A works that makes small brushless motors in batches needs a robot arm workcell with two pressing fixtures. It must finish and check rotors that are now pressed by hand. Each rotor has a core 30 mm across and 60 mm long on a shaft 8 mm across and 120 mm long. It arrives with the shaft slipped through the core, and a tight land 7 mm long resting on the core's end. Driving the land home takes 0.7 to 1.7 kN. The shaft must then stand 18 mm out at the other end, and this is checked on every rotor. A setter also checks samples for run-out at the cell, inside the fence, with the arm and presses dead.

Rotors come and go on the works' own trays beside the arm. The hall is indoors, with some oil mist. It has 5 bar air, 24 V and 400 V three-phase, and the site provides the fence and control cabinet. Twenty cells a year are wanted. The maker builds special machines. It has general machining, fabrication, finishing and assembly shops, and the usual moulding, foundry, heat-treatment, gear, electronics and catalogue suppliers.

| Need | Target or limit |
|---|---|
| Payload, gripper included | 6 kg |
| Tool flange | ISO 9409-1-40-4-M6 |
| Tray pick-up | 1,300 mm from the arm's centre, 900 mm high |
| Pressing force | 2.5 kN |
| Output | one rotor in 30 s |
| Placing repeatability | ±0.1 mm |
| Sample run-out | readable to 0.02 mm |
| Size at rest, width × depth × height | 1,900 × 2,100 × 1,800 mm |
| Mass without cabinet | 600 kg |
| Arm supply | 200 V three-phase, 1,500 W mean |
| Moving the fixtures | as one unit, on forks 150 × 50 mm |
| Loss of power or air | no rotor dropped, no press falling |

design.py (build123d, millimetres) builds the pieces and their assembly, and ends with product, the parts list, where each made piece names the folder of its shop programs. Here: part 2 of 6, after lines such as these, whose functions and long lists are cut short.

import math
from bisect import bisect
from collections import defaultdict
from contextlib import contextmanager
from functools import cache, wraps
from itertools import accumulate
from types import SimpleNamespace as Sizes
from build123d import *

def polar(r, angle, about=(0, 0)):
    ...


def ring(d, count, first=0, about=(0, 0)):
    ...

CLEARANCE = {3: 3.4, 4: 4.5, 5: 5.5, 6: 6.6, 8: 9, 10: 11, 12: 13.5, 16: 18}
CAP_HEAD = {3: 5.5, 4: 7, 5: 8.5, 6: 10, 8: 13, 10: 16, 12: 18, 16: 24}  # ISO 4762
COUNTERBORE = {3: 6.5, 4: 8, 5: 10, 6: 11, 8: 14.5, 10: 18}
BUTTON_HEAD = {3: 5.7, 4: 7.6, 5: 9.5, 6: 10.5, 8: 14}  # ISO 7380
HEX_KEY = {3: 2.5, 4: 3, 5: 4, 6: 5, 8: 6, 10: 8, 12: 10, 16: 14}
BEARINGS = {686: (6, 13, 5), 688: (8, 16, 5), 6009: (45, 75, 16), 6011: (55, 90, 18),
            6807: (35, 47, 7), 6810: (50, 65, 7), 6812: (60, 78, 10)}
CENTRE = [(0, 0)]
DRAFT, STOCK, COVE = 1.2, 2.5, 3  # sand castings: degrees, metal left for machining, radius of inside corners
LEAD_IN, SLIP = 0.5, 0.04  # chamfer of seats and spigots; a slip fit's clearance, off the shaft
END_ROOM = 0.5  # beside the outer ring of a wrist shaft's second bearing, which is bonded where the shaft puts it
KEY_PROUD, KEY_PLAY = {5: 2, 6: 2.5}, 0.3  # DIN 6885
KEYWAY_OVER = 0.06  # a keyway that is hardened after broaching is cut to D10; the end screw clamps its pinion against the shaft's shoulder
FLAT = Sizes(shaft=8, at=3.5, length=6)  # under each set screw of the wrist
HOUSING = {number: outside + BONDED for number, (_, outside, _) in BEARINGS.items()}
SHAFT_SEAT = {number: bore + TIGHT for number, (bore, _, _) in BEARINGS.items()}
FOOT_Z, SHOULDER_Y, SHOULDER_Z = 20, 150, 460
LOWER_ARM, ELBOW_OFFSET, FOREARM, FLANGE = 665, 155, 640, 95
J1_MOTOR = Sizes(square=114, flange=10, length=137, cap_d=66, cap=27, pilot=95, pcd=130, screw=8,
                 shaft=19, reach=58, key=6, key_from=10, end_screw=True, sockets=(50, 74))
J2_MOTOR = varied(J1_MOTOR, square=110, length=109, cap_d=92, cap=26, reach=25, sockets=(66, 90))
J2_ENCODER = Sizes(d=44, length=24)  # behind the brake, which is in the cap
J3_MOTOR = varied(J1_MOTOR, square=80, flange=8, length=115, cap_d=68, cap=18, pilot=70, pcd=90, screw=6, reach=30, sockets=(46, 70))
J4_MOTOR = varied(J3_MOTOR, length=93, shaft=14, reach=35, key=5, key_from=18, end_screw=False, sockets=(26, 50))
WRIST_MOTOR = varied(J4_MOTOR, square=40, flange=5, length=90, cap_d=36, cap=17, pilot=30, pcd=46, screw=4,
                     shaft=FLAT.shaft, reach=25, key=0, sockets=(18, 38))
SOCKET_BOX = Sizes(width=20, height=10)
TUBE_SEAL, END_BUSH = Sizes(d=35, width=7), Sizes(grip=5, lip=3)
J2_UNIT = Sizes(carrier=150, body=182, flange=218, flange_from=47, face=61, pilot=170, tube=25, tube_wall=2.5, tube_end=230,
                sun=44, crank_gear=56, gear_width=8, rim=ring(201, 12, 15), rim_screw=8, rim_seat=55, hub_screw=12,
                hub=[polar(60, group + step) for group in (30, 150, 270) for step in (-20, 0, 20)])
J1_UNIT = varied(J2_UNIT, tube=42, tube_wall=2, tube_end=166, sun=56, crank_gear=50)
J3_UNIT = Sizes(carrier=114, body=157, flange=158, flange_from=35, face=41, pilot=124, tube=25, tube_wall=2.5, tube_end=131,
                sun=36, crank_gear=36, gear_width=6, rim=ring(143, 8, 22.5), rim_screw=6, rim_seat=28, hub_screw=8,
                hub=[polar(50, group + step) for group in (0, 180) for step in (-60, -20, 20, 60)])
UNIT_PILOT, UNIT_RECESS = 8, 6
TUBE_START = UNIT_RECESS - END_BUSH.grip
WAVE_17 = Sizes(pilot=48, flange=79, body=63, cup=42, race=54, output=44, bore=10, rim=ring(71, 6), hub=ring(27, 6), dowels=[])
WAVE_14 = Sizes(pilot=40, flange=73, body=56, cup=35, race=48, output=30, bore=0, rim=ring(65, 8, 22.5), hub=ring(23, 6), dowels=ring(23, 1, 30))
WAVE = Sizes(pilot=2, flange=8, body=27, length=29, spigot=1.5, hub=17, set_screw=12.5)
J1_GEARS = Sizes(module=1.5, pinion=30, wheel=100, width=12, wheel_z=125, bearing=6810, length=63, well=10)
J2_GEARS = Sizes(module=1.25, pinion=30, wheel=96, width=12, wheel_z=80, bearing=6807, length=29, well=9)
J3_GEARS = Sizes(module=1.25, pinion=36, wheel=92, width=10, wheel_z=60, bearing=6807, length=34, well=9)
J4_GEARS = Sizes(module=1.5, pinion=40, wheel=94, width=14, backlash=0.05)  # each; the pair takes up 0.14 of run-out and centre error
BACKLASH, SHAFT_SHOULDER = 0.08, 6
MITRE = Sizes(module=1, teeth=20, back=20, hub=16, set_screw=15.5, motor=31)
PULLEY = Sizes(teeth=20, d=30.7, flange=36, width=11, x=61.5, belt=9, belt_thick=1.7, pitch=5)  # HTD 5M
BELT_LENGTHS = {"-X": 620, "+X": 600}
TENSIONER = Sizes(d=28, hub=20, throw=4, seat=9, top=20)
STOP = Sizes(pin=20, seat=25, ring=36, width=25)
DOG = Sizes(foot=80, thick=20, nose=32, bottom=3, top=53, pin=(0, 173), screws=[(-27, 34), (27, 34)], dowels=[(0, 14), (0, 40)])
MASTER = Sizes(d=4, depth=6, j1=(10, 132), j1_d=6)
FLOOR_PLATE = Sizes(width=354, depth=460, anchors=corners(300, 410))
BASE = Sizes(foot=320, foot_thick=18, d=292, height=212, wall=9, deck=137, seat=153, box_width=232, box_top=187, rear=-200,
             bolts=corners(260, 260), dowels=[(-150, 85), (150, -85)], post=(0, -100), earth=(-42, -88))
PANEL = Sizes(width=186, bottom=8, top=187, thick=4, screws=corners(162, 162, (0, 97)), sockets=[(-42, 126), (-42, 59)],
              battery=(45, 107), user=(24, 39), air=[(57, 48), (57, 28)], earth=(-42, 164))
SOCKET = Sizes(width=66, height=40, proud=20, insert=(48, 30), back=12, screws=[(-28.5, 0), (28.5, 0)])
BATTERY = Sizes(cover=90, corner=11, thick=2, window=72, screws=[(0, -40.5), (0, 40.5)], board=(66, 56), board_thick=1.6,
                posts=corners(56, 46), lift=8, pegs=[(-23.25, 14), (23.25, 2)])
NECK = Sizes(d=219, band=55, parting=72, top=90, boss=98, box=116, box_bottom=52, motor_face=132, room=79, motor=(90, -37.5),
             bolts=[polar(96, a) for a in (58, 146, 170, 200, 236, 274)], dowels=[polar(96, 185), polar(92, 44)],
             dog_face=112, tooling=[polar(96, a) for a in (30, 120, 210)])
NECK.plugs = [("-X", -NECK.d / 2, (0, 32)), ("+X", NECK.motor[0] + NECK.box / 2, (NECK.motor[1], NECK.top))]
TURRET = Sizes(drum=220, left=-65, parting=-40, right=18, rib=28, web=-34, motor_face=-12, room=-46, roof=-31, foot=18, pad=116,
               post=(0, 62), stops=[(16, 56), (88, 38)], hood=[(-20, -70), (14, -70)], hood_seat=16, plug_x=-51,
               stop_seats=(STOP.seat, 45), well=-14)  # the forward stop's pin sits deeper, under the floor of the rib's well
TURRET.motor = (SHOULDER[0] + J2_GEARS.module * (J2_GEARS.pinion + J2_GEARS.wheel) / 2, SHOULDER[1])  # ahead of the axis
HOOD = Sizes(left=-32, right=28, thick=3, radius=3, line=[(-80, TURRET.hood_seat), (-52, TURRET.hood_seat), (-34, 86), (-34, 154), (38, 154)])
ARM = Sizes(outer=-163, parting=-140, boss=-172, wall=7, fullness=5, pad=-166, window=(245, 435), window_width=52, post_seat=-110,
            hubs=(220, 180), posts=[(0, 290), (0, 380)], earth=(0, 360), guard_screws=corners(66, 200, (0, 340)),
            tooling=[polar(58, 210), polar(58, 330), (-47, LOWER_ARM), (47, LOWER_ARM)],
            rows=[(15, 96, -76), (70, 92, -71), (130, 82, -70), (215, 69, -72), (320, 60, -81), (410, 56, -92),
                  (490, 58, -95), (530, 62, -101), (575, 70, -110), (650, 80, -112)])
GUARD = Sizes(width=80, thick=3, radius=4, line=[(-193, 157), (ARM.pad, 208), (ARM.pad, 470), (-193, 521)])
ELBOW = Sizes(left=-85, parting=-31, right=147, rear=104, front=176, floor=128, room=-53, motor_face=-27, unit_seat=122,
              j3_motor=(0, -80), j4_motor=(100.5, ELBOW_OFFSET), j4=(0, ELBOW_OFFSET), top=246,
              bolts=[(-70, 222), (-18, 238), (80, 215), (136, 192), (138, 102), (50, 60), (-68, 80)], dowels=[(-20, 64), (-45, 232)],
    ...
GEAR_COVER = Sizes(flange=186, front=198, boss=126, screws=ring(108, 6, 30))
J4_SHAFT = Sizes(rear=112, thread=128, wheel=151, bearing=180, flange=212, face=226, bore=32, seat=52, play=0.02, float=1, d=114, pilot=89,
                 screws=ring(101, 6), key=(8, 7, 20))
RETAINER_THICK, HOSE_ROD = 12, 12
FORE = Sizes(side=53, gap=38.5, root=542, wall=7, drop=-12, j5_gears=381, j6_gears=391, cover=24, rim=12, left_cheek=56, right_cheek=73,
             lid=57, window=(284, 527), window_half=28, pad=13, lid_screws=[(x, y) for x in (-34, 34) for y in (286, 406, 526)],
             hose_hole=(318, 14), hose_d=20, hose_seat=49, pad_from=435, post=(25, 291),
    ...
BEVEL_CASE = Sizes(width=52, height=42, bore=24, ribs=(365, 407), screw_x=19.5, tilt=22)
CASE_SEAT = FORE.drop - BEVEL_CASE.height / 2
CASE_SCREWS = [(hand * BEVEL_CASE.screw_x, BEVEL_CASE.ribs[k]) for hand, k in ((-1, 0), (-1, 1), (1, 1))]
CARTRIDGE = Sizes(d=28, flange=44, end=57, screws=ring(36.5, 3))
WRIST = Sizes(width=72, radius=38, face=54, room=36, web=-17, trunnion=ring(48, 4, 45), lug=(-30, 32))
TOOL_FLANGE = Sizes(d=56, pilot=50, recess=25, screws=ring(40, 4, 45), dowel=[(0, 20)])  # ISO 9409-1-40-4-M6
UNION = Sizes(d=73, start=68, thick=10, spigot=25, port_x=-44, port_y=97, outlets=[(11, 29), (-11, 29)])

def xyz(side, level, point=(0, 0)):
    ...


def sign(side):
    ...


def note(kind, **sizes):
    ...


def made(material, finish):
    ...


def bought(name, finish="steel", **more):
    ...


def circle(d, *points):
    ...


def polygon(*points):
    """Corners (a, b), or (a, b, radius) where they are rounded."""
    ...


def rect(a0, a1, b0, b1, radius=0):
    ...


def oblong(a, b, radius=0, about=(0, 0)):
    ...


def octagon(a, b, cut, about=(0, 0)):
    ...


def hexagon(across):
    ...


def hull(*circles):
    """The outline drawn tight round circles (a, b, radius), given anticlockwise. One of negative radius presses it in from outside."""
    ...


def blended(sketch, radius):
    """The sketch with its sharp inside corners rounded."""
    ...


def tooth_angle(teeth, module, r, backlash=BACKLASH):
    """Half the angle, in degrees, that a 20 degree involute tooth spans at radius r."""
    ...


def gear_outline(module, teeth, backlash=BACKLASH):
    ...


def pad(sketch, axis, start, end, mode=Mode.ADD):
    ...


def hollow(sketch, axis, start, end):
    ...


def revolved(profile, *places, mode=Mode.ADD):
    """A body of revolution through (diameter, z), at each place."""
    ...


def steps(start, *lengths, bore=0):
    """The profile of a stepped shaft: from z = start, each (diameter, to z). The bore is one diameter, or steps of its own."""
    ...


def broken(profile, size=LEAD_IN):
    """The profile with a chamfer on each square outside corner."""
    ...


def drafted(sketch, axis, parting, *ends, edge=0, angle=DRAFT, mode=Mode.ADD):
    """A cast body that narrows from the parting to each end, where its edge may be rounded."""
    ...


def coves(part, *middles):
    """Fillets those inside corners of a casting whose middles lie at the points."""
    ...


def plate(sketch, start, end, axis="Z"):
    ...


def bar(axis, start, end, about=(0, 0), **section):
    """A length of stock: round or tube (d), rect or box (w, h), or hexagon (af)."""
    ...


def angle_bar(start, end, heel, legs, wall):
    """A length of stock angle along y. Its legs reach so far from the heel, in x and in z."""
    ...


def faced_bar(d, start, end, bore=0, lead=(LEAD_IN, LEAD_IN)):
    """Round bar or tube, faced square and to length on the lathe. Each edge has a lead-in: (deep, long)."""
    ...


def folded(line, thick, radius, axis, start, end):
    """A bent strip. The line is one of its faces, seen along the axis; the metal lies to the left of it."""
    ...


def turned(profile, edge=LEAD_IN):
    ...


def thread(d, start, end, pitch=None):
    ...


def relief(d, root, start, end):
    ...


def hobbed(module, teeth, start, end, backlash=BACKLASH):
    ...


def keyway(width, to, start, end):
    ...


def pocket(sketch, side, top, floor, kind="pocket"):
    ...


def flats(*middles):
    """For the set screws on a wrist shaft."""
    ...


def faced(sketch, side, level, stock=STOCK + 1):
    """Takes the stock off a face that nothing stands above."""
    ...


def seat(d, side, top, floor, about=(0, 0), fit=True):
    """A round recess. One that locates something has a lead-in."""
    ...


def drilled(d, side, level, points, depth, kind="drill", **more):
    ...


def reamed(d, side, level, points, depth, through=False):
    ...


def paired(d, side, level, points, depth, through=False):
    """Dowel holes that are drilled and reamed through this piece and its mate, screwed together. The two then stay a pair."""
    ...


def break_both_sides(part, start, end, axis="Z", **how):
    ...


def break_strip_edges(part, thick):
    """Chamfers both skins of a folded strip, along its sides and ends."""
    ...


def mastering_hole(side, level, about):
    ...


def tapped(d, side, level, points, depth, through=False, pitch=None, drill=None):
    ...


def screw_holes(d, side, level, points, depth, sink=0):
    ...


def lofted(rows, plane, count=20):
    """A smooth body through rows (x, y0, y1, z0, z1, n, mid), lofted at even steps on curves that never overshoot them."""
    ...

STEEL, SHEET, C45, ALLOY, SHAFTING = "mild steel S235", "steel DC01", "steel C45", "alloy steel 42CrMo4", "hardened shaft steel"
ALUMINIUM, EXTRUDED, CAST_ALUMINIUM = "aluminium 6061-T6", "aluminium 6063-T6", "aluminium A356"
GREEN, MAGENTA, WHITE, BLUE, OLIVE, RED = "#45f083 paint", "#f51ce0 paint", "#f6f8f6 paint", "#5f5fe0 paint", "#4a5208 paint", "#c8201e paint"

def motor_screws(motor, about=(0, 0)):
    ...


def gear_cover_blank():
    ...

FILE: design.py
@made(CAST_ALUMINIUM, BLUE)
def make_gear_cover():
    e, g = ELBOW, GEAR_COVER
    with BuildPart() as p:
        add(gear_cover_blank())
        faced(rect(-92, e.right + 4, 44, e.top + 4), "-Y", e.front)
        faced(circle(g.boss + 10, e.j4), "+Y", g.front)
        seat(HOUSING[6011], "+Y", g.front, J4_SHAFT.bearing, e.j4)
        seat(82, "+Y", J4_SHAFT.bearing, e.front - 0.5, e.j4, fit=False)
        tapped(5, "+Y", g.front, [(a, e.j4[1] + b) for a, b in g.screws], 12)
        screw_holes(6, "-Y", e.front, e.bolts, g.flange - e.front)
        paired(6, "+Y", g.flange, e.dowels, g.flange - e.front, through=True)
        mastering_hole("+Z", e.top, (0, (e.front + g.flange) / 2))
    return p.part


ALONG_FOREARM = Plane((0, 0, 0), x_dir=(0, 1, 0), z_dir=(1, 0, 0))
J5_AXIS = (FOREARM, 0)
CROSS_SHAFTS = {"-X": (FORE.j5_gears, FORE.drop), "+X": (FORE.j6_gears, FORE.drop)}


def tensioner_centre(side, along=0):
    """Halfway between the pulleys, it dents the upper strand until the belt's slack is gone."""
    rear, span = CROSS_SHAFTS[side], math.dist(CROSS_SHAFTS[side], J5_AXIS)
    dent = math.sqrt((BELT_LENGTHS[side] - 2 * span - PULLEY.teeth * PULLEY.pitch) * span / 2)
    lean = math.degrees(math.asin(-FORE.drop / span))
    y, z = polar((PULLEY.d + TENSIONER.d) / 2 + PULLEY.belt_thick - dent, lean + 90, polar(span / 2, lean, rear))
    return y + along, z


def cheek_outline(side, inset=0):
    """The face of a belt cover. The right one swells round the wrist."""
    sketch = hull((*CROSS_SHAFTS[side], 36 - inset), (*J5_AXIS, FORE.left_cheek - inset))
    return blended(sketch + circle(2 * (FORE.right_cheek - inset), J5_AXIS), 20 + inset) if side == "+X" else sketch


def cover_screws(side):
    rear, mid = CROSS_SHAFTS[side], FORE.rim / 2
    along = [tuple((u + v) / 2 for u, v in zip(polar(36 - mid, a, rear), polar(FORE.left_cheek - mid, a, J5_AXIS))) for a in (97, -92)]
    nose = (FORE.right_cheek if side == "+X" else FORE.left_cheek) - mid
    return [polar(36 - mid, 180, rear), *along, polar(nose, 60, J5_AXIS), polar(nose, -60, J5_AXIS)]


def forearm_window(more=0):
    """The wrist motors tilt out through it on their case, once the cartridges are drawn."""
    return rect(-FORE.window_half - more, FORE.window_half + more, FORE.window[0] - more, FORE.window[1] + more, 8)


@cache
def forearm_blank():
    with BuildPart() as p:
        lofted([(y, low, high, -half, half, n, 0) for y, low, high, half, n in FORE.rows], ALONG_FOREARM)
        for side in CROSS_SHAFTS:
            drafted(cheek_outline(side, -1.2), "X", 0, sign(side) * (FORE.side + STOCK))
            drafted(circle(58, J5_AXIS), "X", sign(side) * (FORE.side + STOCK), sign(side) * FORE.gap, angle=3, mode=Mode.SUBTRACT)
        drafted(rect(FORE.pad_from, FORE.root + 2, -61, -30, 2), "X", 0, 1 - FORE.side)
        lofted([(y, low, -20, left, right, 2.5, (left + right) / 2) for y, low, left, right in FORE.flare], ALONG_FOREARM, 12)
        end = FORE.rows[0][0] + 0.1
        hollow(polygon((-60, end - 5), (60, end - 5), (60, end + 1.3), (0, end), (-60, end + 1.3)), "Z", -70, 70)  # draft of the rear face
        coves(p, (-47, 463, 35), (47, 468, 35), (-50, 344, -15), (50, 356, 1))  # cheeks
        drafted(rect(FORE.window[0] - FORE.pad, FORE.window[1] + FORE.pad, 30, FORE.lid + STOCK, 2), "X", 0,
                -FORE.window_half - FORE.pad, FORE.window_half + FORE.pad)
        coves(p, (41, 403, 43))  # lid's pad
    return p.part


@cache
def forearm_core():
    with BuildPart() as p:
        lofted([(y, low, high, -half, half, n, 0) for y, low, high, half, n in FORE.room], ALONG_FOREARM)
        pad(forearm_window(), "Z", 20, FORE.lid + 10)
        hollow(circle(16, FORE.post), "Z", -FORE.lid, CASE_SEAT)
        for y in BEVEL_CASE.ribs:
            hollow(oblong(48, 10, 4, (0, y)), "Z", -FORE.lid, CASE_SEAT + 2)
    return p.part


@cache
def fork_core():
    with BuildPart() as p:
        pad(rect(-FORE.gap, FORE.gap, FORE.root, FOREARM + 95, 5), "Z", -90, 90)
    return p.part


@made(CAST_ALUMINIUM, OLIVE)
def make_forearm():
    f = FORE
    with BuildPart() as p:
        add(forearm_blank())
        add([forearm_core(), fork_core()], mode=Mode.SUBTRACT)
        for side, shaft in CROSS_SHAFTS.items():
            level = sign(side) * f.side
            faced(cheek_outline(side, -4), side, level, stock=9)
            seat(CARTRIDGE.d, side, level, sign(side) * 39, shaft)
            tapped(4, side, level, [(shaft[0] + a, shaft[1] + b) for a, b in CARTRIDGE.screws], 9, drill=14)
            tapped(4, side, level, cover_screws(side), 9)
            tapped(5, side, level, [tensioner_centre(side, TENSIONER.throw)], 9, drill=14)
        seat(WAVE_17.flange, "-X", -f.side, WAVE.flange - f.side, J5_AXIS)
        seat(WAVE_17.body + 1, "-X", WAVE.flange - f.side, 1 - f.gap, J5_AXIS, fit=False)
        tapped(4, "-X", WAVE.flange - f.side, [(FOREARM + a, b) for a, b in WAVE_17.rim], f.side - f.gap - WAVE.flange, through=True)
        seat(HOUSING[6812], "+X", f.side, f.side - BEARINGS[6812][2], J5_AXIS)
        seat(73, "+X", f.side - BEARINGS[6812][2], f.gap - 1, J5_AXIS, fit=False)
        faced(circle(J4_SHAFT.d + 6), "-Y", J4_SHAFT.face, stock=4.5)
        seat(J4_SHAFT.pilot, "-Y", J4_SHAFT.face, J4_SHAFT.face + 4)
        tapped(6, "-Y", J4_SHAFT.face, J4_SHAFT.screws, 15)
        faced(forearm_window(17), "+Z", f.lid)
        tapped(4, "+Z", f.lid, f.lid_screws, 8)
        tapped(5, "+Z", CASE_SEAT, [f.post], 10)
        pocket(rect(1 - f.window_half, f.window_half - 1, BEVEL_CASE.ribs[0] - 14, BEVEL_CASE.ribs[1] + 14, 11), "+Z", CASE_SEAT + 3, CASE_SEAT)
        tapped(4, "+Z", CASE_SEAT, CASE_SCREWS, 10)
        seat(28, "-X", -f.side, -f.hose_seat, f.hose_hole, fit=False)
        drilled(f.hose_d, "-X", -f.hose_seat, [f.hose_hole], 12)
        mastering_hole("+Z", f.right_cheek + 1, (f.gap + 6, FOREARM))
        # The edges of the window and of the lid's pad, which is flush with the drum at the rear, are broken but drawn square
        pad_edge = rect(-f.window_half - f.pad, f.window_half + f.pad, J4_SHAFT.face - 10, f.window[1] + f.pad)
        for sketch, inside in ((forearm_window(), True), (pad_edge, False)):
            note("edge break", side="+Z", level=f.lid, wire=sketch.wire(), inside=inside)
    return p.part


# ======== Covers, plates and fittings of the arm ========

HOSE_POST = (450, 26.5)


def belt_cover(side):
    inner, outer = sign(side) * FORE.side, sign(side) * (FORE.side + FORE.cover)
    with BuildPart() as p:
        plate(cheek_outline(side), min(inner, outer), max(inner, outer), "X")
        fillet(p.faces().sort_by(Axis((0, 0, 0), xyz(side, sign(side))))[-1].edges(), 5)
        note("round edge", side=side, level=outer, radius=5, sketch=cheek_outline(side))
        pocket(cheek_outline(side, FORE.rim), "+X" if side == "-X" else "-X", inner, outer - sign(side) * 3)
        screw_holes(4, side, outer, cover_screws(side), FORE.cover, sink=11)
        if side == "-X":
            tapped(5, side, outer, [HOSE_POST], 10)
    return p.part


@made(ALUMINIUM, OLIVE)
def make_left_belt_cover():
    return belt_cover("-X")


@made(ALUMINIUM, OLIVE)
def make_right_belt_cover():
    return belt_cover("+X")


@made("aluminium 5052-H32", OLIVE)
def make_forearm_lid():
    with BuildPart() as p:
        plate(forearm_window(12) - circle(CLEARANCE[4], *FORE.lid_screws), FORE.lid, FORE.lid + 2)
    return p.part


@made("PA12", "#5f5fe0 plastic")
def make_elbow_cover():
    left, front, wall = ELBOW.parting, ELBOW.rear - 7, 3
    with BuildPart() as p:
        for w, mode in ((0, Mode.ADD), (wall, Mode.SUBTRACT)):
            pad(polygon((w - 30, w - 34, 6 - w), (front + w, w - 34), (front + w, 212 - w), (50 + w / 2, 212 - w, 12), (w - 30, 116 - w / 2, 12)),
                "X", left - w, 29 - w, mode)
            pad(polygon((w - 22, w - 34, 6 - w), (front + w, w - 34), (front + w, 176 - w), (44 + w / 2, 176 - w, 12), (w - 22, 105 - w / 2, 12)),
                "X", 0, 58 - w, mode)
        hollow(polygon((56, -40), (front + 5, -40), (front + 5, 4)), "X", left, 60)
        hollow(rect(36, front + 9, ELBOW_OFFSET - 13, ELBOW_OFFSET + 13, 4), "X", 50, 60)  # sockets of the J4 motor
        hollow(rect(72, front + 9, 178, 208, 3), "X", 20, 32)  # ports of the gripper valve
        hollow(rect(left, 29, 66.5, 67.5), "Y", -30, -29.2)  # seams
        hollow(rect(38.5, 39.5, -34, 105), "Y", -22, -21.2)
        hollow(circle(4, (0, 52)), "Y", -30, wall - 30)  # vent
        pad(circle(15, *ELBOW.cover_screws[:2]), "X", left, 57)
        pad(circle(15, ELBOW.cover_screws[2]), "X", left, 28)
        hollow(circle(COUNTERBORE[5], *ELBOW.cover_screws), "X", left + 7, 60)
        hollow(circle(CLEARANCE[5], *ELBOW.cover_screws), "X", left, 60)
    return p.part


@made(STEEL, "#ffff55 paint")
def make_floor_plate():
    with BuildPart() as p:
        plate(oblong(FLOOR_PLATE.width, FLOOR_PLATE.depth, 4) - circle(22, *FLOOR_PLATE.anchors), 0, FOOT_Z)
        tapped(16, "+Z", FOOT_Z, BASE.bolts, FOOT_Z, through=True)
        paired(10, "+Z", FOOT_Z, BASE.dowels, 14)
        break_both_sides(p, 0, FOOT_Z)
    return p.part


def shifted(points, about):
    return [(about[0] + a, about[1] + b) for a, b in points]


PANEL_FACE = BASE.rear - PANEL.thick


@made(STEEL, GREEN)
def make_connector_plate():
    face = rect(-PANEL.width / 2, PANEL.width / 2, PANEL.bottom, PANEL.top, 3) - circle(CLEARANCE[8], *PANEL.screws)
    face -= octagon(BATTERY.window, BATTERY.window, 6, PANEL.battery)
    for about in PANEL.sockets:
        face -= oblong(SOCKET.insert[0] + 0.6, SOCKET.insert[1] + 0.6, 2, about)
    with BuildPart() as p:
        plate(face, PANEL_FACE, BASE.rear, "Y")
        screw_holes(3, "-Y", PANEL_FACE, [q for about in PANEL.sockets for q in shifted(SOCKET.screws, about)], PANEL.thick)
        tapped(3, "-Y", PANEL_FACE, shifted(BATTERY.screws, PANEL.battery), PANEL.thick, through=True)
        tapped(20, "-Y", PANEL_FACE, [PANEL.user], PANEL.thick, through=True, pitch=1.5)
        tapped(12, "-Y", PANEL_FACE, PANEL.air, PANEL.thick, through=True, pitch=1)
        tapped(5, "-Y", PANEL_FACE, [PANEL.earth], PANEL.thick, through=True)
    return p.part


@made(SHEET, GREEN)
def make_battery_cover():
    with BuildPart() as p:
        plate(octagon(BATTERY.cover, BATTERY.cover, BATTERY.corner) - circle(CLEARANCE[3], *BATTERY.screws), 0, BATTERY.thick)
        reamed(4.2, "+Z", BATTERY.thick, BATTERY.posts, BATTERY.thick, through=True)
    return p.part


@made("FR4", "green")
def make_battery_board():
    with BuildPart() as p:
        pad(oblong(*BATTERY.board) - circle(3.2, *BATTERY.posts) - circle(2.65, *BATTERY.pegs), "Z", 0, BATTERY.board_thick)
    return p.part


@made(STEEL, MAGENTA)
def make_stop_dog():
    """Its buffer meets the base's lug."""
    d, y = DOG, NECK.dog_face
    with BuildPart() as p:
        bar("Y", y, d.pin[1] + d.nose / 2, (0, (d.bottom + d.top) / 2), w=d.foot, h=d.top - d.bottom)
        for hand in (-1, 1):
            pocket(rect(hand * d.nose / 2, hand * (d.foot / 2 + 3), d.bottom - 12, d.top + 12, 11), "+Y", d.pin[1] + d.nose / 2, y + d.thick)
        screw_holes(12, "-Y", y, d.screws, d.thick)
        reamed(10, "-Y", y, d.dowels, 15)
        reamed(STOP.pin, "-Z", d.bottom, [d.pin], STOP.seat)
        reamed(MASTER.j1_d, "-Z", d.bottom, [MASTER.j1], d.top - d.bottom, through=True)
    return p.part


@made(SHEET, MAGENTA)
def make_cable_hood():
    """When it is leant on, its top edge bears on the turret's drum."""
    with BuildPart() as p:
        folded(HOOD.line, HOOD.thick, HOOD.radius, "X", HOOD.left, HOOD.right)
        screw_holes(5, "+Z", TURRET.hood_seat + HOOD.thick, TURRET.hood, HOOD.thick)
    return p.part


@made("aluminium 5052-H32", "#c9d2cc paint")
def make_cable_guard():
    with BuildPart() as p:
        folded(GUARD.line, GUARD.thick, GUARD.radius, "Y", -GUARD.width / 2, GUARD.width / 2)
        break_strip_edges(p, GUARD.thick)
        screw_holes(5, "-X", ARM.pad - GUARD.thick, ARM.guard_screws, GUARD.thick)
    return p.part


def screwed_rod(d, length):
    with BuildPart() as p:
        bar("Z", 0, length, d=d)
        tapped(8, "-Z", 0, CENTRE, 14)
    return p.part


@made(C45, "#ddffe0 paint")
def make_hose_rod():
    return screwed_rod(HOSE_ROD, 190)


@made(EXTRUDED, "#20d820 paint")
def make_hose_bracket():
    x, top, thick, rear, front, stock, wide, high = ELBOW.right, 190, 8, 110, 170, 80, 66, 70
    with BuildPart() as p:
        angle_bar(rear, front, (x, top), (stock, -stock), thick)
        pocket(rect(x + wide, x + stock + 10, rear - 12, front + 12, 11), "+Z", top, top - thick - 0.5)
        pocket(rect(rear - 12, front + 12, top - stock - 14, top - high, 11), "-X", x, x + thick + 0.5)
        for y, way in ((rear, -1), (front, 1)):
            pocket(Pos(x + wide + 5, y + 5 * way) * Rot(0, 0, 45 * way) * oblong(22.6, 36, 11), "+Z", top, top - thick - 0.5)  # cut corners
        seat(40, "+Z", top, top - thick - 0.5, (x + 38, (rear + front) / 2), fit=False)
        screw_holes(5, "+X", x + thick, ELBOW.bracket, thick)
    return p.part


# ======== Standard parts ========

@cache
def make_screw(d, length):
    with BuildPart() as p:
        revolved([(0, -length), (0.8 * d, -length), (d, 0.1 * d - length), (d, 0), (CAP_HEAD[d], 0), (CAP_HEAD[d], 0.9 * d), (0.9 * CAP_HEAD[d], d), (0, d)])
        hollow(hexagon(HEX_KEY[d]), "Z", 0.45 * d, d)
    return p.part


@cache
def make_button_screw(d, length):
    head, high = BUTTON_HEAD[d], 0.55 * d
    with BuildPart() as p:
        revolved([(0, -length), (0.8 * d, -length), (d, 0.1 * d - length), (d, 0), (head, 0), (head, 0.15 * high),
                  (0.8 * head, 0.6 * high), (0.55 * head, high), (0, high)])
        hollow(hexagon(0.62 * d), "Z", 0.35 * high, high)
    return p.part


@cache
def make_countersunk_screw(d, length):
    with BuildPart() as p:
        revolved([(0, -length), (0.8 * d, -length), (d, 0.1 * d - length), (d, -0.62 * d), (2.24 * d, 0), (0, 0)])
        hollow(hexagon(0.66 * d), "Z", -0.4 * d, 0)
    return p.part


@cache
def make_set_screw(d, length):
    with BuildPart() as p:
        revolved([(0, -length), (0.77 * d, -length), (d, 0.12 * d - length), (d, 0), (0, 0)])
        hollow(hexagon(d / 2), "Z", -0.4 * length, 0)
    return p.part


@cache
def make_dowel(d, length):
    with BuildPart() as p:
        revolved(broken(steps(0, (d, length)), 0.6))
    return p.part


@cache
def make_bearing_ring(number, outer):
    bore, outside, width = BEARINGS[number]
    with BuildPart() as p:
        revolved(steps(0, (outside, width), bore=bore + 0.38 * (outside - bore)) if outer else steps(0, (bore + 0.32 * (outside - bore), width), bore=bore))
    return p.part


def lip_seal(shaft, outside, width):
    with BuildPart() as p:
        revolved([(shaft, 1), (shaft + 3, 1), (shaft + 3, width - 2), (outside - 3, width - 2), (outside - 3, 0), (outside, 0),
                  (outside, width), (shaft + 1.5, width), (shaft, 2.5)])
    return p.part


RUBBER = dict(finish="black rubber", material="rubber NBR")


@bought("shaft seal DIN 3760 42x55x7", **RUBBER)
def make_j1_seal():
    return lip_seal(J1_UNIT.tube, 55, 7)


@bought("shaft seal DIN 3760 25x35x7", **RUBBER)
def make_tube_seal():
    return lip_seal(J3_UNIT.tube, TUBE_SEAL.d, TUBE_SEAL.width)


@bought("shaft seal DIN 3760 65x80x8", **RUBBER)
def make_j4_seal():
    return lip_seal(65, 80, 8)


def o_ring(unit):
    with BuildPart() as p:
        Torus(unit.pilot / 2 - 0.6, 1)
    return p.part


@bought("O-ring 166x2 NBR", **RUBBER)
def make_large_o_ring():
    return o_ring(J2_UNIT)


@bought("O-ring 120x2 NBR", **RUBBER)
def make_small_o_ring():
    return o_ring(J3_UNIT)


@bought("taper plug DIN 906 M8x1")
def make_grease_plug():
    with BuildPart() as p:
        revolved(steps(-8, (8, 0)))
        hollow(hexagon(4), "Z", -4, 0)
        thread(8, 0, -8, pitch=1)
    return p.part


@bought("grease nipple M8x1 with cap", BLUE, grams=25)
def make_grease_nipple():
    with BuildPart() as p:
        revolved(broken(steps(-9, (8, 0), (13, 22), (16, 40)), 1))
        pad(hexagon(15), "Z", 0, 18)
        thread(8, 0, -9, pitch=1)
    return p.part


@bought("gearbox breather M8x1", BLUE, grams=40)
def make_breather():
    with BuildPart() as p:
        revolved(broken(steps(-9, (8, 0), (16, 10), (28, 33), (22, 39)), 1))
        pad(hexagon(19), "Z", 0, 8)
        thread(8, 0, -9, pitch=1)
    return p.part


@bought("urethane buffer ring 20x36x25, 90 Shore A", "#f51ce0 plastic", material="TPU", grams=21)
def make_stop_buffer():
    with BuildPart() as p:
        revolved(broken(steps(0, (STOP.ring, STOP.width), bore=STOP.pin), 1))
    return p.part


@bought("push-in grommet for a 20 mm hole", **RUBBER)
def make_hose_grommet():
    with BuildPart() as p:
        revolved([(FORE.hose_d, -10), (FORE.hose_d, 0), (26, 0), (25, 2), (18, 2), (14, -2), (14, -6), (18, -10)])
    return p.part


TIE_POST = Sizes(short=10, usual=24, long=42)


def tie_post(height):
    """The bundle lies along x on the bridge at the top."""
    with BuildPart() as p:
        revolved(steps(-8, (5, 0)))
        pad(hexagon(8), "Z", 0, height - 7)
        pad(oblong(13, 8, 1), "Z", height - 7, height)
        hollow(rect(-3.5, 3.5, height - 5, height - 2), "Y", -5, 5)
        thread(5, 0, -8)
    return p.part


@bought("cable tie mount on M5 post, 10 high", "black plastic", grams=4)
def make_short_tie_post():
    return tie_post(TIE_POST.short)


@bought("cable tie mount on M5 post, 24 high", "black plastic", grams=8)
def make_tie_post():
    return tie_post(TIE_POST.usual)


@bought("cable tie mount on M5 post, 42 high", "black plastic", grams=13)
def make_long_tie_post():
    return tie_post(TIE_POST.long)


@bought("washer DIN 440 M6")
def make_end_washer():
    with BuildPart() as p:
        revolved(steps(0, (22, 2), bore=6.6))
    return p.part


@bought("earth stud M5 with toothed lock washer and nut", "brass", grams=5)
def make_earth_stud():
    with BuildPart() as p:
        revolved(steps(-PANEL.thick, (5, 0), (10, 0.6), (5, 13)))
        pad(hexagon(8), "Z", 0.6, 4.6)
        pad(hexagon(8), "Z", 6, 10)
        thread(5, 0, -PANEL.thick)
    return p.part


@bought("stud DIN 976 M8x25")
def make_stud():
    with BuildPart() as p:
        revolved(broken(steps(-13, (8, 12))))
        for end in (-13, 12):
            thread(8, 0, end)
    return p.part


def end_bush(u):
    """Its rounded mouth keeps the harness off the edge of a guard tube."""
    b, bore = END_BUSH, u.tube - 2 * u.tube_wall
    with BuildPart() as p:
        revolved([(u.tube + 0.05, -b.grip), (u.tube + 5, -b.grip), (u.tube + 5, b.lip), (bore + 6, b.lip), (bore + 2, b.lip - 1), (bore, 0), (u.tube + 0.05, 0)])
    return p.part


@bought("end bush for 25 mm conduit", "brass", grams=11)
def make_tube_end_bush():
    return end_bush(J2_UNIT)


@bought("end bush for 42 mm conduit", "brass", grams=26)
def make_large_end_bush():
    return end_bush(J1_UNIT)


@bought("STANDOFF M3x8")
def make_standoff():
    with BuildPart() as p:
        revolved(steps(0, (4.2, BATTERY.lift), bore=3))
    return p.part


def panel_socket():
    s = SOCKET
    with BuildPart() as p:
        pad(oblong(s.width, s.height, 3), "Z", 0, s.proud)
        pad(oblong(*s.insert, 2), "Z", -s.back, 0)
        hollow(oblong(s.width - 9, s.height - 7, 2), "Z", s.proud - 8, s.proud)
        tapped(3, "-Z", 0, s.screws, 8)
    return p.part


@bought("heavy-duty bulkhead socket, 42 poles 250 V 10 A, for motors and brakes", GREEN, grams=160)
def make_motor_socket():
    return panel_socket()


@bought("heavy-duty bulkhead socket, 42 poles, screened and coded, for encoders", GREEN, grams=160)
def make_encoder_socket():
    return panel_socket()


@bought("round panel socket M20x1.5, 8 poles", GREEN, grams=45)
def make_user_socket():
    with BuildPart() as p:
        revolved(steps(-SOCKET.back, (20, 0), (31, 4), (27, 16), bore=[(0, 8), (22, 16)]))
        thread(20, 0, -SOCKET.back, pitch=1.5)
    return p.part


@bought("push-in bulkhead air fitting M12x1 for 4 mm hose", GREEN, grams=18)
def make_air_inlet():
    with BuildPart() as p:
        revolved(steps(-SOCKET.back, (12, 0), (17, 6), (12, 14), bore=2.5))
        thread(12, 0, -SOCKET.back, pitch=1)
    return p.part


# ======== Motors ========

def rotor_profile(m, journal, gap):
    """Encoder disc, brake disc and magnet drum on the shaft; with play, the room for them in the housing."""
    back, d = -m.length, m.shaft + journal
    return [(d, back + 2 - gap), (0.6 * m.square + gap, back + 4 + gap), (d, back + 14 - gap), (0.7 * m.square + gap, back + 18 + gap),
            (d, back + 32 - gap), (0.52 * m.square + gap, -16 + journal), (d, 3)]


def servo(m):
    cut = m.square - math.sqrt(2) * (m.pcd / 2 - CAP_HEAD[m.screw] / 2 - 1.2)
    top = m.square / 2 + SOCKET_BOX.height
    with BuildPart() as p:
        pad(oblong(m.square, m.square, m.square / 12), "Z", -m.flange, 0)
        pad(octagon(m.square - 1, m.square - 1, cut - 0.5), "Z", 6 - m.length, -m.flange)
        pad(octagon(m.square, m.square, cut), "Z", -m.length, 6 - m.length)
        pad(octagon(m.cap_d + 4, m.cap_d + 4, 0.34 * (m.cap_d + 4)), "Z", -m.length - m.cap / 3, -m.length)
        pad(octagon(m.cap_d, m.cap_d, 0.3 * m.cap_d), "Z", -m.length - m.cap, -m.length)
        revolved([(0, 0), (m.pilot - SLIP, 0), (m.pilot - SLIP, 2.5), (m.pilot - 1, 3), (0, 3)])
        pad(rect(-SOCKET_BOX.width / 2, SOCKET_BOX.width / 2, -m.sockets[1] - 10, 10 - m.sockets[0], 2), "Y", m.square / 2 - 1, top)
        revolved(steps(-m.length - 3, *rotor_profile(m, 0.06, 1)), mode=Mode.SUBTRACT)
        screw_holes(m.screw, "+Z", 0, motor_screws(m), m.flange)
    return p.part


def servo_rotor(m):
    """The shaft comes with its DIN 6885 key, or with a flat. One for an end screw has a shoulder."""
    shoulder = [(m.shaft, 3.5), (m.shaft + 5, SHAFT_SHOULDER)] if m.end_screw else []
    with BuildPart() as p:
        revolved(steps(-m.length - 2, *rotor_profile(m, 0, 0)[:-1], *shoulder, (m.shaft, m.reach)))
        if m.key:
            half = (m.key - SLIP) / 2
            pad(rect(-half, half, m.key_from, m.reach - 1, 1), "X", m.shaft / 2 - 2, m.shaft / 2 + KEY_PROUD[m.key])
        else:
            hollow(rect(-m.shaft, m.shaft, 10, m.reach), "X", FLAT.at, m.shaft)
        if m.end_screw:
            tapped(6, "+Z", m.reach, CENTRE, 15)
    return p.part


def motor_keyway(m, start, end, over=0):
    keyway(m.key + over, m.shaft / 2 + KEY_PROUD[m.key] + KEY_PLAY, start, end)


SERVO = "AC servo motor 200 V {} with shaft seal, 24 V brake and absolute encoder"
J1_SERVO, J2_SERVO = SERVO.format("1.3 kW 4.1 Nm"), SERVO.format("1.3 kW 4.1 Nm, 110 flange,")
J3_SERVO, J4_SERVO, WRIST_SERVO = SERVO.format("750 W 2.4 Nm"), SERVO.format("200 W 0.64 Nm"), SERVO.format("100 W 0.32 Nm")

@bought(J1_SERVO, MAGENTA, grams=4900)
def make_j1_motor():
    m = J1_MOTOR
    with BuildPart() as p:
        add(servo(m))
        pad(circle(7, *[polar(m.cap_d / 2 + 4, a) for a in (0, 45, 135, 180, 225, 315)]), "Z", -m.length - 8, -m.length)  # screws of the encoder's cap
    return p.part


@bought(J1_SERVO, grams=1500)
def make_j1_rotor():
    return servo_rotor(J1_MOTOR)


@bought(J2_SERVO, MAGENTA, grams=4600)
def make_j2_motor():
    back = -J2_MOTOR.length - J2_MOTOR.cap
    with BuildPart() as p:
        add(servo(J2_MOTOR))
        revolved(broken(steps(back - J2_ENCODER.length, (J2_ENCODER.d, back + 3)), 2))
    return p.part


@bought(J2_SERVO, grams=1300)
def make_j2_rotor():
    return servo_rotor(J2_MOTOR)


@bought(J3_SERVO, BLUE, grams=2300)
def make_j3_motor():
    return servo(J3_MOTOR)


@bought(J3_SERVO, grams=700)
def make_j3_rotor():
    return servo_rotor(J3_MOTOR)


@bought(J4_SERVO, BLUE, grams=1600)
def make_j4_motor():
    return servo(J4_MOTOR)


@bought(J4_SERVO, grams=450)
def make_j4_rotor():
    return servo_rotor(J4_MOTOR)


@bought(WRIST_SERVO, "black paint", grams=480)
def make_wrist_motor():
    return servo(WRIST_MOTOR)


@bought(WRIST_SERVO, grams=130)
def make_wrist_rotor():
    return servo_rotor(WRIST_MOTOR)


# ======== Cycloidal drives of J1, J2 and J3 ========

def reducer_case(u):
    """Pin ring and outer races of the angular-contact pair, with the bolt flange and a grooved pilot."""
    end, bore = u.face + UNIT_PILOT, u.carrier + 0.06
    with BuildPart() as p:
        revolved(broken(steps(4, (u.body, u.flange_from), (u.flange, u.face), (u.pilot - SLIP, end),
                              bore=[(bore, 14), (bore + 10, u.face - 8), (bore, end)])))
        revolved(steps(u.face + 2.6, (u.pilot + 1, u.face + 5.4), bore=u.pilot - 3.2), mode=Mode.SUBTRACT)
        screw_holes(u.rim_screw, "-Z", 4, u.rim, u.face - 4, sink=u.rim_seat - 4)
    return p.part


def reducer_carrier(u):
    """Carrier with its cycloid discs and the spur gears of its three cranks."""
    end, cranks = u.face + UNIT_PILOT, ring(u.sun + u.crank_gear + 1, 3, 90)
    with BuildPart() as p:
        revolved(broken(steps(0, (u.carrier - SLIP, 14.05), (u.carrier + 10 - SLIP, u.face - 8.05), (u.carrier - SLIP, end),
                              bore=[(72, UNIT_RECESS), (u.tube + 0.05, end)])))
        pad(circle(14, *cranks), "Z", end, end + u.gear_width + 2)
        pad(circle(u.crank_gear, *cranks), "Z", end + 1, end + 1 + u.gear_width)
        tapped(u.hub_screw, "-Z", 0, u.hub, 22)
    return p.part


def centre_gear(u, g):
    top, (bore, _, width) = g.wheel_z + g.width, BEARINGS[g.bearing]
    with BuildPart() as p:
        revolved(broken(steps(u.face + UNIT_PILOT + 1, (u.sun, top), (bore + 3, top + 4), (SHAFT_SEAT[g.bearing], top + 4 + width))))
        pad(gear_outline(g.module, g.wheel), "Z", g.wheel_z, top)
        hollow(circle(u.tube + 3.5), "Z", 0, top + 20)
    return p.part


J1_REDUCER = "hollow cycloidal reducer 490 Nm, 36:1, with centre gear"
J2_REDUCER = "hollow cycloidal reducer 600 Nm, 50:1, with centre gear"
J3_REDUCER = "hollow cycloidal reducer 170 Nm, 47:1, with centre gear"


@bought(J1_REDUCER, MAGENTA, grams=4600)
def make_j1_reducer_case():
    return reducer_case(J1_UNIT)


@bought(J1_REDUCER, grams=7200)
def make_j1_reducer_carrier():
    return reducer_carrier(J1_UNIT)


@bought(J1_REDUCER, grams=1900)
def make_j1_centre_gear():
    return centre_gear(J1_UNIT, J1_GEARS)


@bought(J2_REDUCER, MAGENTA, grams=4600)
def make_j2_reducer_case():
    return reducer_case(J2_UNIT)


@bought(J2_REDUCER, grams=7400)
def make_j2_reducer_carrier():
    return reducer_carrier(J2_UNIT)


@bought(J2_REDUCER, grams=1100)
def make_j2_centre_gear():
    return centre_gear(J2_UNIT, J2_GEARS)


@bought(J3_REDUCER, BLUE, grams=2200)
def make_j3_reducer_case():
    return reducer_case(J3_UNIT)


@bought(J3_REDUCER, grams=3100)
def make_j3_reducer_carrier():
    return reducer_carrier(J3_UNIT)


@bought(J3_REDUCER, grams=830)
def make_j3_centre_gear():
    return centre_gear(J3_UNIT, J3_GEARS)


def guard_tube(u):
    """Keeps the harness off the running gears. It is ground, and hardened where the seals run."""
    with BuildPart() as p:
        faced_bar(u.tube, TUBE_START, u.tube_end, u.tube - 2 * u.tube_wall, lead=(0.7, 2))
    return p.part


@made(C45, "steel")
def make_j1_guard_tube():
    return guard_tube(J1_UNIT)


@made(C45, "steel")
def make_j2_guard_tube():
    return guard_tube(J2_UNIT)


@made(C45, "steel")
def make_j3_guard_tube():
    return guard_tube(J3_UNIT)


def pinion(g, m):
    teeth_from = g.length - g.width - 2
    with BuildPart() as p:
        turned(steps(0, (34, teeth_from), (g.module * (g.pinion + 2), g.length), bore=[(m.shaft, g.length - g.well), (26, g.length)]))
        hobbed(g.module, g.pinion, teeth_from, g.length)
        motor_keyway(m, 0, g.length - g.well, KEYWAY_OVER)
    return p.part


@made("case-hardening steel 16MnCr5", "steel")
def make_j1_pinion():
    return pinion(J1_GEARS, J1_MOTOR)


@made("case-hardening steel 16MnCr5", "steel")
def make_j2_pinion():
    return pinion(J2_GEARS, J2_MOTOR)


@made("case-hardening steel 16MnCr5", "steel")
def make_j3_pinion():
    return pinion(J3_GEARS, J3_MOTOR)


# ======== Strain-wave drives of J4, J5 and J6 ========

def circular_spline(w):
    """The rigid ring, with the outer race of the crossed roller bearing."""
    with BuildPart() as p:
        revolved(broken(steps(-WAVE.pilot, (w.pilot - SLIP, 0), (w.flange - SLIP, WAVE.flange), (w.body, WAVE.body),
                              bore=[(w.cup, 20), (w.race, 25), (w.output + 0.06, WAVE.body)]), 0.3))
        screw_holes(4, "+Z", WAVE.flange, w.rim, WAVE.flange)
    return p.part


def flexspline(w):
    """The flexible cup, with the inner race and the output flange."""
    with BuildPart() as p:
        revolved(steps(0, (w.cup - 0.1, 20.05), (w.race - 0.08, 24.95), (w.output - SLIP, WAVE.length), bore=[(w.cup - 2, 20), (w.bore, WAVE.length)]))
        tapped(4, "+Z", WAVE.length, w.hub, 9, through=True)
        if w.dowels:
            reamed(3, "+Z", WAVE.length, w.dowels, 5)
    return p.part


def wave_generator(w, keyed_to=None):
    """Its set screw bears on a motor's key, or on a flat."""
    shaft = keyed_to.shaft if keyed_to else FLAT.shaft
    hub = shaft + (14 if keyed_to else 10)
    with BuildPart() as p:
        revolved(broken(steps(0, (w.cup - 2.1, WAVE.flange), (hub, WAVE.hub), bore=shaft), 0.3))
        if keyed_to:
            motor_keyway(keyed_to, 0, WAVE.hub)
        tapped(4, "+X", hub / 2, [(0, WAVE.set_screw)], 6, through=True)
    return p.part


J4_REDUCER, J5_REDUCER, J6_REDUCER = (f"strain wave reducer size {size}, {ratio}:1, with crossed roller bearing" for size, ratio in ((17, 30), (17, 80), (14, 50)))


@bought(J4_REDUCER, grams=400)
def make_j4_circular_spline():
    return circular_spline(WAVE_17)


@bought(J4_REDUCER, grams=170)
def make_j4_flexspline():
    return flexspline(WAVE_17)


@bought(J4_REDUCER, grams=80)
def make_j4_wave_generator():
    return wave_generator(WAVE_17, J4_MOTOR)


@bought(J5_REDUCER, grams=400)
def make_j5_circular_spline():
    return circular_spline(WAVE_17)


@bought(J5_REDUCER, grams=170)
def make_j5_flexspline():
    return flexspline(WAVE_17)


@bought(J5_REDUCER, grams=80)
def make_j5_wave_generator():
    return wave_generator(WAVE_17)


@bought(J6_REDUCER, RED, grams=340)
def make_j6_circular_spline():
    return circular_spline(WAVE_14)


@bought(J6_REDUCER, grams=120)
def make_j6_flexspline():
    return flexspline(WAVE_14)


@bought(J6_REDUCER, grams=60)
def make_j6_wave_generator():
    return wave_generator(WAVE_14)


@made(ALLOY, "steel")
def make_j4_pinion():
    g, top = J4_GEARS, J4_GEARS.width + 1
    with BuildPart() as p:
        turned(steps(-WAVE.spigot, (g.module * (g.pinion + 2), top), bore=[(WAVE_17.output, 0), (14, top)]))
        screw_holes(4, "+Z", top, WAVE_17.hub, top, sink=6)
        hobbed(g.module, g.pinion, -WAVE.spigot, top, g.backlash)
    return p.part


@made(ALLOY, "steel")
def make_j4_wheel():
    g, length = J4_GEARS, J4_SHAFT.bearing - J4_SHAFT.wheel
    with BuildPart() as p:
        turned(steps(0, (g.module * (g.wheel + 2), g.width), (66, length), bore=J4_SHAFT.seat))
        hobbed(g.module, g.wheel, 0, g.width, g.backlash)
        keyway(J4_SHAFT.key[0], J4_SHAFT.seat / 2 + 3.3, 0, length)
    return p.part


KEY_AT = (J4_SHAFT.wheel + J4_SHAFT.bearing) / 2


def key_outline():
    width, _, length = J4_SHAFT.key
    return hull((0, KEY_AT - (length - width) / 2, width / 2), (0, KEY_AT + (length - width) / 2, width / 2))


@made(C45, OLIVE)
def make_j4_shaft():
    s = J4_SHAFT
    outside = steps(s.rear, (SHAFT_SEAT[6009], s.thread), (50, s.wheel + 1), (s.seat - s.play, s.bearing + 0.5), (SHAFT_SEAT[6011], GEAR_COVER.front),
                    (65, s.flange), (s.d, s.face), (s.pilot - SLIP, s.face + 3))[:-2]
    with BuildPart() as p:
        turned(outside + [(64, s.face + 3), (s.bore, GEAR_COVER.front - 8), (s.bore, s.rear)])
        relief(50, 47.6, s.wheel - 3, s.wheel + 1)
        thread(50, s.thread, s.wheel - 3, pitch=1.5)
        pocket(key_outline(), "+X", s.seat / 2, s.seat / 2 - 4)
        screw_holes(6, "-Z", s.flange, s.screws, s.face - s.flange, sink=6.5)
        mastering_hole("-Y", -s.d / 2, (0, (s.flange + s.face) / 2))
    return p.part


@bought("parallel key DIN 6885 A 8x7x20")
def make_j4_key():
    with BuildPart() as p:
        pad(key_outline(), "X", J4_SHAFT.seat / 2 - 4, J4_SHAFT.seat / 2 - 4 + J4_SHAFT.key[1])
    return p.part


@bought("self-locking shaft nut KM10 M50x1.5")
def make_j4_lock_nut():
    with BuildPart() as p:
        revolved(broken(steps(-11, (70, 0), bore=50)))
        for about in ring(70, 4):
            hollow(oblong(6, 6, 0, about), "Z", -11, 0)
        note("tap", d=50, pitch=1.5, side="+Z", level=0, points=CENTRE, depth=11)
    return p.part


@made(ALUMINIUM, BLUE)
def make_j4_retainer():
    with BuildPart() as p:
        turned(steps(0, (GEAR_COVER.boss - 2, RETAINER_THICK), bore=[(76, RETAINER_THICK - 8), (80, RETAINER_THICK)]))
        screw_holes(5, "+Z", RETAINER_THICK, GEAR_COVER.screws, RETAINER_THICK, sink=6)
    return p.part


# ======== Wrist ========

CASE_ENDS = {"-Y": FORE.j5_gears - MITRE.motor, "+Y": FORE.j6_gears + MITRE.motor}
CASE_POST = (19, FORE.j5_gears - 14)


@made(ALUMINIUM, "aluminium")
def make_bevel_case():
    c, middle = BEVEL_CASE, sum(CASE_ENDS.values()) / 2
    with BuildPart() as p:
        plate(oblong(c.width, c.height, 4), *CASE_ENDS.values(), "Y")
        for side, level in CASE_ENDS.items():
            seat(WRIST_MOTOR.pilot, side, level, level - 4 * sign(side))
            seat(c.bore + 2, side, level - 4 * sign(side), middle - sign(side), fit=False)
            tapped(4, side, level, motor_screws(WRIST_MOTOR), 9)
        for side, (y, _) in CROSS_SHAFTS.items():
            seat(c.bore, side, sign(side) * c.width / 2, sign(side) * 3, (y, 0))
        tapped(5, "+Z", c.height / 2, [CASE_POST], 10)
        screw_holes(4, "+Z", c.height / 2, CASE_SCREWS, c.height)
    return p.part


@bought("mitre gear m1 z20, bore 8, hardened", grams=18)
def make_mitre_gear():
    """Its pitch cone's apex is the origin. The teeth are those of the virtual spur gear on the back cone."""
    m, lean = MITRE, math.sqrt(0.5)
    pitch_r, virtual = m.module * m.teeth / 2, m.teeth / lean
    flank = []
    for h in (-1.25, -0.5, 0.25, 1):
        r, z, r_virtual = pitch_r + h * lean, pitch_r - h * lean, pitch_r / lean + h
        flank.append((r / z, tooth_angle(virtual, m.module, r_virtual) * r_virtual / r))
    outline = [(slope, 360 * k / m.teeth + hand * half) for k in range(m.teeth) for hand in (-1, 1) for slope, half in flank[::-hand]]
    with BuildPart() as p:
        add(Solid.make_loft([Wire.make_polygon([(*polar(slope * z, a), z) for slope, a in outline]) for z in (6, 12)], ruled=True))
        revolved([(0, 7.8), (12.4, 7.8), (15.6, 6.2), (22.4, 8.8), (17.6, 11.2), (0, 11.2)], mode=Mode.INTERSECT)
        revolved(steps(11, (m.hub, m.back - 0.5), (10.4, m.back)))
        hollow(circle(8), "Z", 0, m.back)
        tapped(3, "+X", m.hub / 2, [(0, m.set_screw)], 5, through=True)
    return p.part


@bought("timing pulley HTD 20-5M-09, bore 8", "aluminium", grams=22)
def make_pulley():
    u = PULLEY
    with BuildPart() as p:
        pad(circle(u.d) - circle(3.1, *ring(u.d - 1.2, u.teeth)), "Z", 0.7, u.width - 0.7)
        pad(circle(u.flange), "Z", 0, 0.7)
        pad(circle(u.flange), "Z", u.width - 0.7, u.width)
        hollow(circle(8), "Z", 0, u.width)
        tapped(4, "+X", u.d / 2, [(0, u.width / 2)], u.d / 2 - 3, through=True)
    return p.part


BELT_TENSIONER = "eccentric belt tensioner, smooth ball-bearing roller 28 x 10, throw 4"


@bought(BELT_TENSIONER, grams=40)
def make_tensioner_hub():
    t = TENSIONER
    with BuildPart() as p:
        revolved(steps(0, (t.hub + 2, t.seat), (t.hub, t.top - 1), (t.hub + 2, t.top)))
        screw_holes(5, "+Z", t.top, [(t.throw, 0)], t.top, sink=t.top - t.seat)
        hollow(Pos(-5, 0) * hexagon(4), "Z", t.top - 5, t.top)  # for the key that turns it
    return p.part


@bought(BELT_TENSIONER, grams=20)
def make_tensioner_roller():
    t = TENSIONER
    with BuildPart() as p:
        revolved(steps(t.seat + 0.05, (t.d, t.top - 1.05), bore=t.hub + SLIP))
    return p.part


def belt(side):
    r, dent = PULLEY.d / 2, -TENSIONER.d / 2 - PULLEY.belt_thick
    inside, outside = (hull((*CROSS_SHAFTS[side], r + t), (*J5_AXIS, r + t), (*tensioner_centre(side), dent + t)) for t in (0, PULLEY.belt_thick))
    with BuildPart() as p:
        pad(outside - inside, "X", sign(side) * (PULLEY.x + 1), sign(side) * (PULLEY.x + 1 + PULLEY.belt))
    return p.part


@bought("timing belt HTD 620-5M-09", "black rubber", material="rubber CR")
def make_j5_belt():
    return belt("-X")


@bought("timing belt HTD 600-5M-09", "black rubber", material="rubber CR")
def make_j6_belt():
    return belt("+X")


def bearing_bores(end):
    """Seats of two 688 bearings, from the back of a mitre gear to the end. The gear's bearing alone locates the shaft."""
    return [(HOUSING[688], MITRE.back + 5), (13.5, end - 5 - END_ROOM), (HOUSING[688], end)]


@made(ALUMINIUM, "aluminium")
def make_cartridge():
    c = CARTRIDGE
    with BuildPart() as p:
        turned(steps(MITRE.back, (BEVEL_CASE.bore - SLIP, BEVEL_CASE.width / 2), (c.d - SLIP, FORE.side), (c.flange, c.end), bore=bearing_bores(c.end)), 0.3)
        screw_holes(4, "+Z", c.end, c.screws, c.end - FORE.side)
    return p.part


SHAFT_TIP, SHAFT_END, SLEEVE_END = 8, PULLEY.x + PULLEY.width, WRIST.face - WAVE.pilot
J5_FACE, PULLEY_SCREW = FORE.side - WAVE.length, PULLEY.x + PULLEY.width / 2
J5_SHOULDER = J5_FACE - END_ROOM


@made(C45, "steel")
def make_cross_shaft():
    with BuildPart() as p:
        turned(steps(SHAFT_TIP, (8, MITRE.back + 5), (10, CARTRIDGE.end - 5), (8, SHAFT_END)), 0.3)
        flats(MITRE.set_screw, PULLEY_SCREW)
    return p.part


@made(C45, "steel")
def make_j5_input_shaft():
    with BuildPart() as p:
        turned(steps(J5_SHOULDER - 5, (6, J5_SHOULDER), (8, FORE.side), (10, FORE.side + 2), (8, SHAFT_END)), 0.3)
        flats(FORE.side - WAVE.set_screw, PULLEY_SCREW)
    return p.part


@made(C45, "steel")
def make_j6_input_shaft():
    with BuildPart() as p:
        turned(steps(SHAFT_TIP, (8, MITRE.back + 5), (10, SLEEVE_END - 5), (8, WRIST.face + WAVE.hub)), 0.3)
        flats(MITRE.set_screw, WRIST.face + WAVE.set_screw)
    return p.part


@made(ALUMINIUM, "aluminium")
def make_j6_sleeve():
    with BuildPart() as p:
        turned(steps(MITRE.back, (24 - SLIP, SLEEVE_END - 3), (39, SLEEVE_END), bore=bearing_bores(SLEEVE_END)), 0.3)
    return p.part


CAP_END = FORE.side + 8


@made(ALUMINIUM, "aluminium")
def make_j5_cap():
    """It bears on the reducer's flange alone, which its screws clamp to the floor of the forearm's seat."""
    with BuildPart() as p:
        turned(steps(FORE.side, (WAVE_17.flange, CAP_END), bore=[(WAVE_17.pilot, FORE.side + 2.3), (HOUSING[688], CAP_END - 1), (13.5, CAP_END)]), 0.3)
        screw_holes(4, "+Z", CAP_END, WAVE_17.rim, CAP_END - FORE.side)
    return p.part


@made("aluminium 7075-T6", "aluminium")
def make_trunnion():
    half, end = WRIST.width / 2, CARTRIDGE.end
    with BuildPart() as p:
        turned(steps(MITRE.back, (WRIST.room - SLIP, half), (SHAFT_SEAT[6812], FORE.side), (65, end), bore=bearing_bores(end)), 0.3)
        screw_holes(4, "+Z", end, WRIST.trunnion, end - half, sink=9)
    return p.part


@made(ALUMINIUM, RED)
def make_wrist_body():
    w, half = WRIST, WRIST.width / 2
    with BuildPart() as p:
        plate(circle(2 * w.radius) + rect(0, w.face, -w.radius, w.radius), -half, half, "X")
        seat(WAVE_17.body + 2, "-X", -half, -J5_FACE - WAVE.spigot, fit=False)
        seat(WAVE_17.output, "-X", -J5_FACE - WAVE.spigot, -J5_FACE)
        seat(HOUSING[686], "-X", -J5_FACE, w.web + 1)
        screw_holes(4, "-X", -J5_FACE, WAVE_17.hub, J5_FACE + w.web)
        seat(w.room, "+X", half, w.web)
        tapped(4, "+X", half, w.trunnion, 10)
        seat(WAVE_14.pilot, "+Y", w.face, SLEEVE_END - 3)
        seat(24, "+Y", SLEEVE_END - 3, 12)
        tapped(4, "+Y", w.face, WAVE_14.rim + [w.lug], 10)
        mastering_hole("+Z", w.radius, (half - 6, 0))
        mastering_hole("+Z", w.radius, (0, w.face - 6))
    return p.part


OUTPUT_FACE = WRIST.face + WAVE.length


@made(C45, "blackened steel")
def make_tool_flange():
    """The reducer's spigot centres it, one dowel clocks it, and the screws carry the torque by friction."""
    t = TOOL_FLANGE
    with BuildPart() as p:
        turned(steps(OUTPUT_FACE - WAVE.spigot, (t.d, FLANGE - 3), (t.pilot - SLIP, FLANGE),
                     bore=[(WAVE_14.output, OUTPUT_FACE), (9, FLANGE - 6), (t.recess, FLANGE)]), 0.3)
        screw_holes(4, "-Z", OUTPUT_FACE, WAVE_14.hub, 6)
        for about in WAVE_14.hub:
            seat(COUNTERBORE[4], "+Z", FLANGE, FLANGE - 6, about, fit=False)
        reamed(3, "-Z", OUTPUT_FACE, WAVE_14.dowels, 4)
        mastering_hole("-Y", -t.d / 2, (0, OUTPUT_FACE + 4.5))
        tapped(6, "+Z", FLANGE, t.screws, 13.5, through=True)
        reamed(6, "+Z", FLANGE, t.dowel, 7)
    return p.part


# ======== Gripper ========

ROTARY_UNION = "rotary air union, two passages, for a 40 mm robot flange"


@bought(ROTARY_UNION, RED, grams=90)
def make_union_stator():
    u, lug = UNION, (WRIST.lug[0], -WRIST.lug[1])
    with BuildPart() as p:
        revolved(broken(steps(u.start, (u.d, FLANGE - 0.5))))
        pad(rect(u.port_x, -30, -8, 8, 2), "Z", FLANGE - 5, FLANGE - 0.5)
        pad(rect(u.port_x, -u.d / 2 - 0.5, -8, 8, 2), "Z", FLANGE - 5, FLANGE + 8)
        pad(hull((*lug, 5), (lug[0] * 0.75, lug[1] * 0.75, 6)), "Z", u.start, u.start + 8)
        pad(circle(10, lug), "Z", WRIST.face, u.start)
        revolved(steps(u.start, (64.06, 78), (68.06, 84), (64.06, FLANGE)), mode=Mode.SUBTRACT)
        screw_holes(4, "+Z", u.start + 8, [lug], u.start + 8 - WRIST.face)
    return p.part


@bought(ROTARY_UNION, RED, grams=160)
def make_union_rotor():
    u, end = UNION, FLANGE + UNION.thick
    with BuildPart() as p:
        revolved(steps(u.start, (64, 78.05), (68, 83.95), (64, FLANGE), (u.d, end), bore=[(57, FLANGE - 2.5), (TOOL_FLANGE.pilot, FLANGE), (20, end)]))
        revolved(broken(steps(end - 2, (u.spigot - SLIP, end + 4), bore=20)))
        screw_holes(6, "+Z", end, TOOL_FLANGE.screws, u.thick)
        drilled(6, "+Z", end, TOOL_FLANGE.dowel, u.thick)
    return p.part
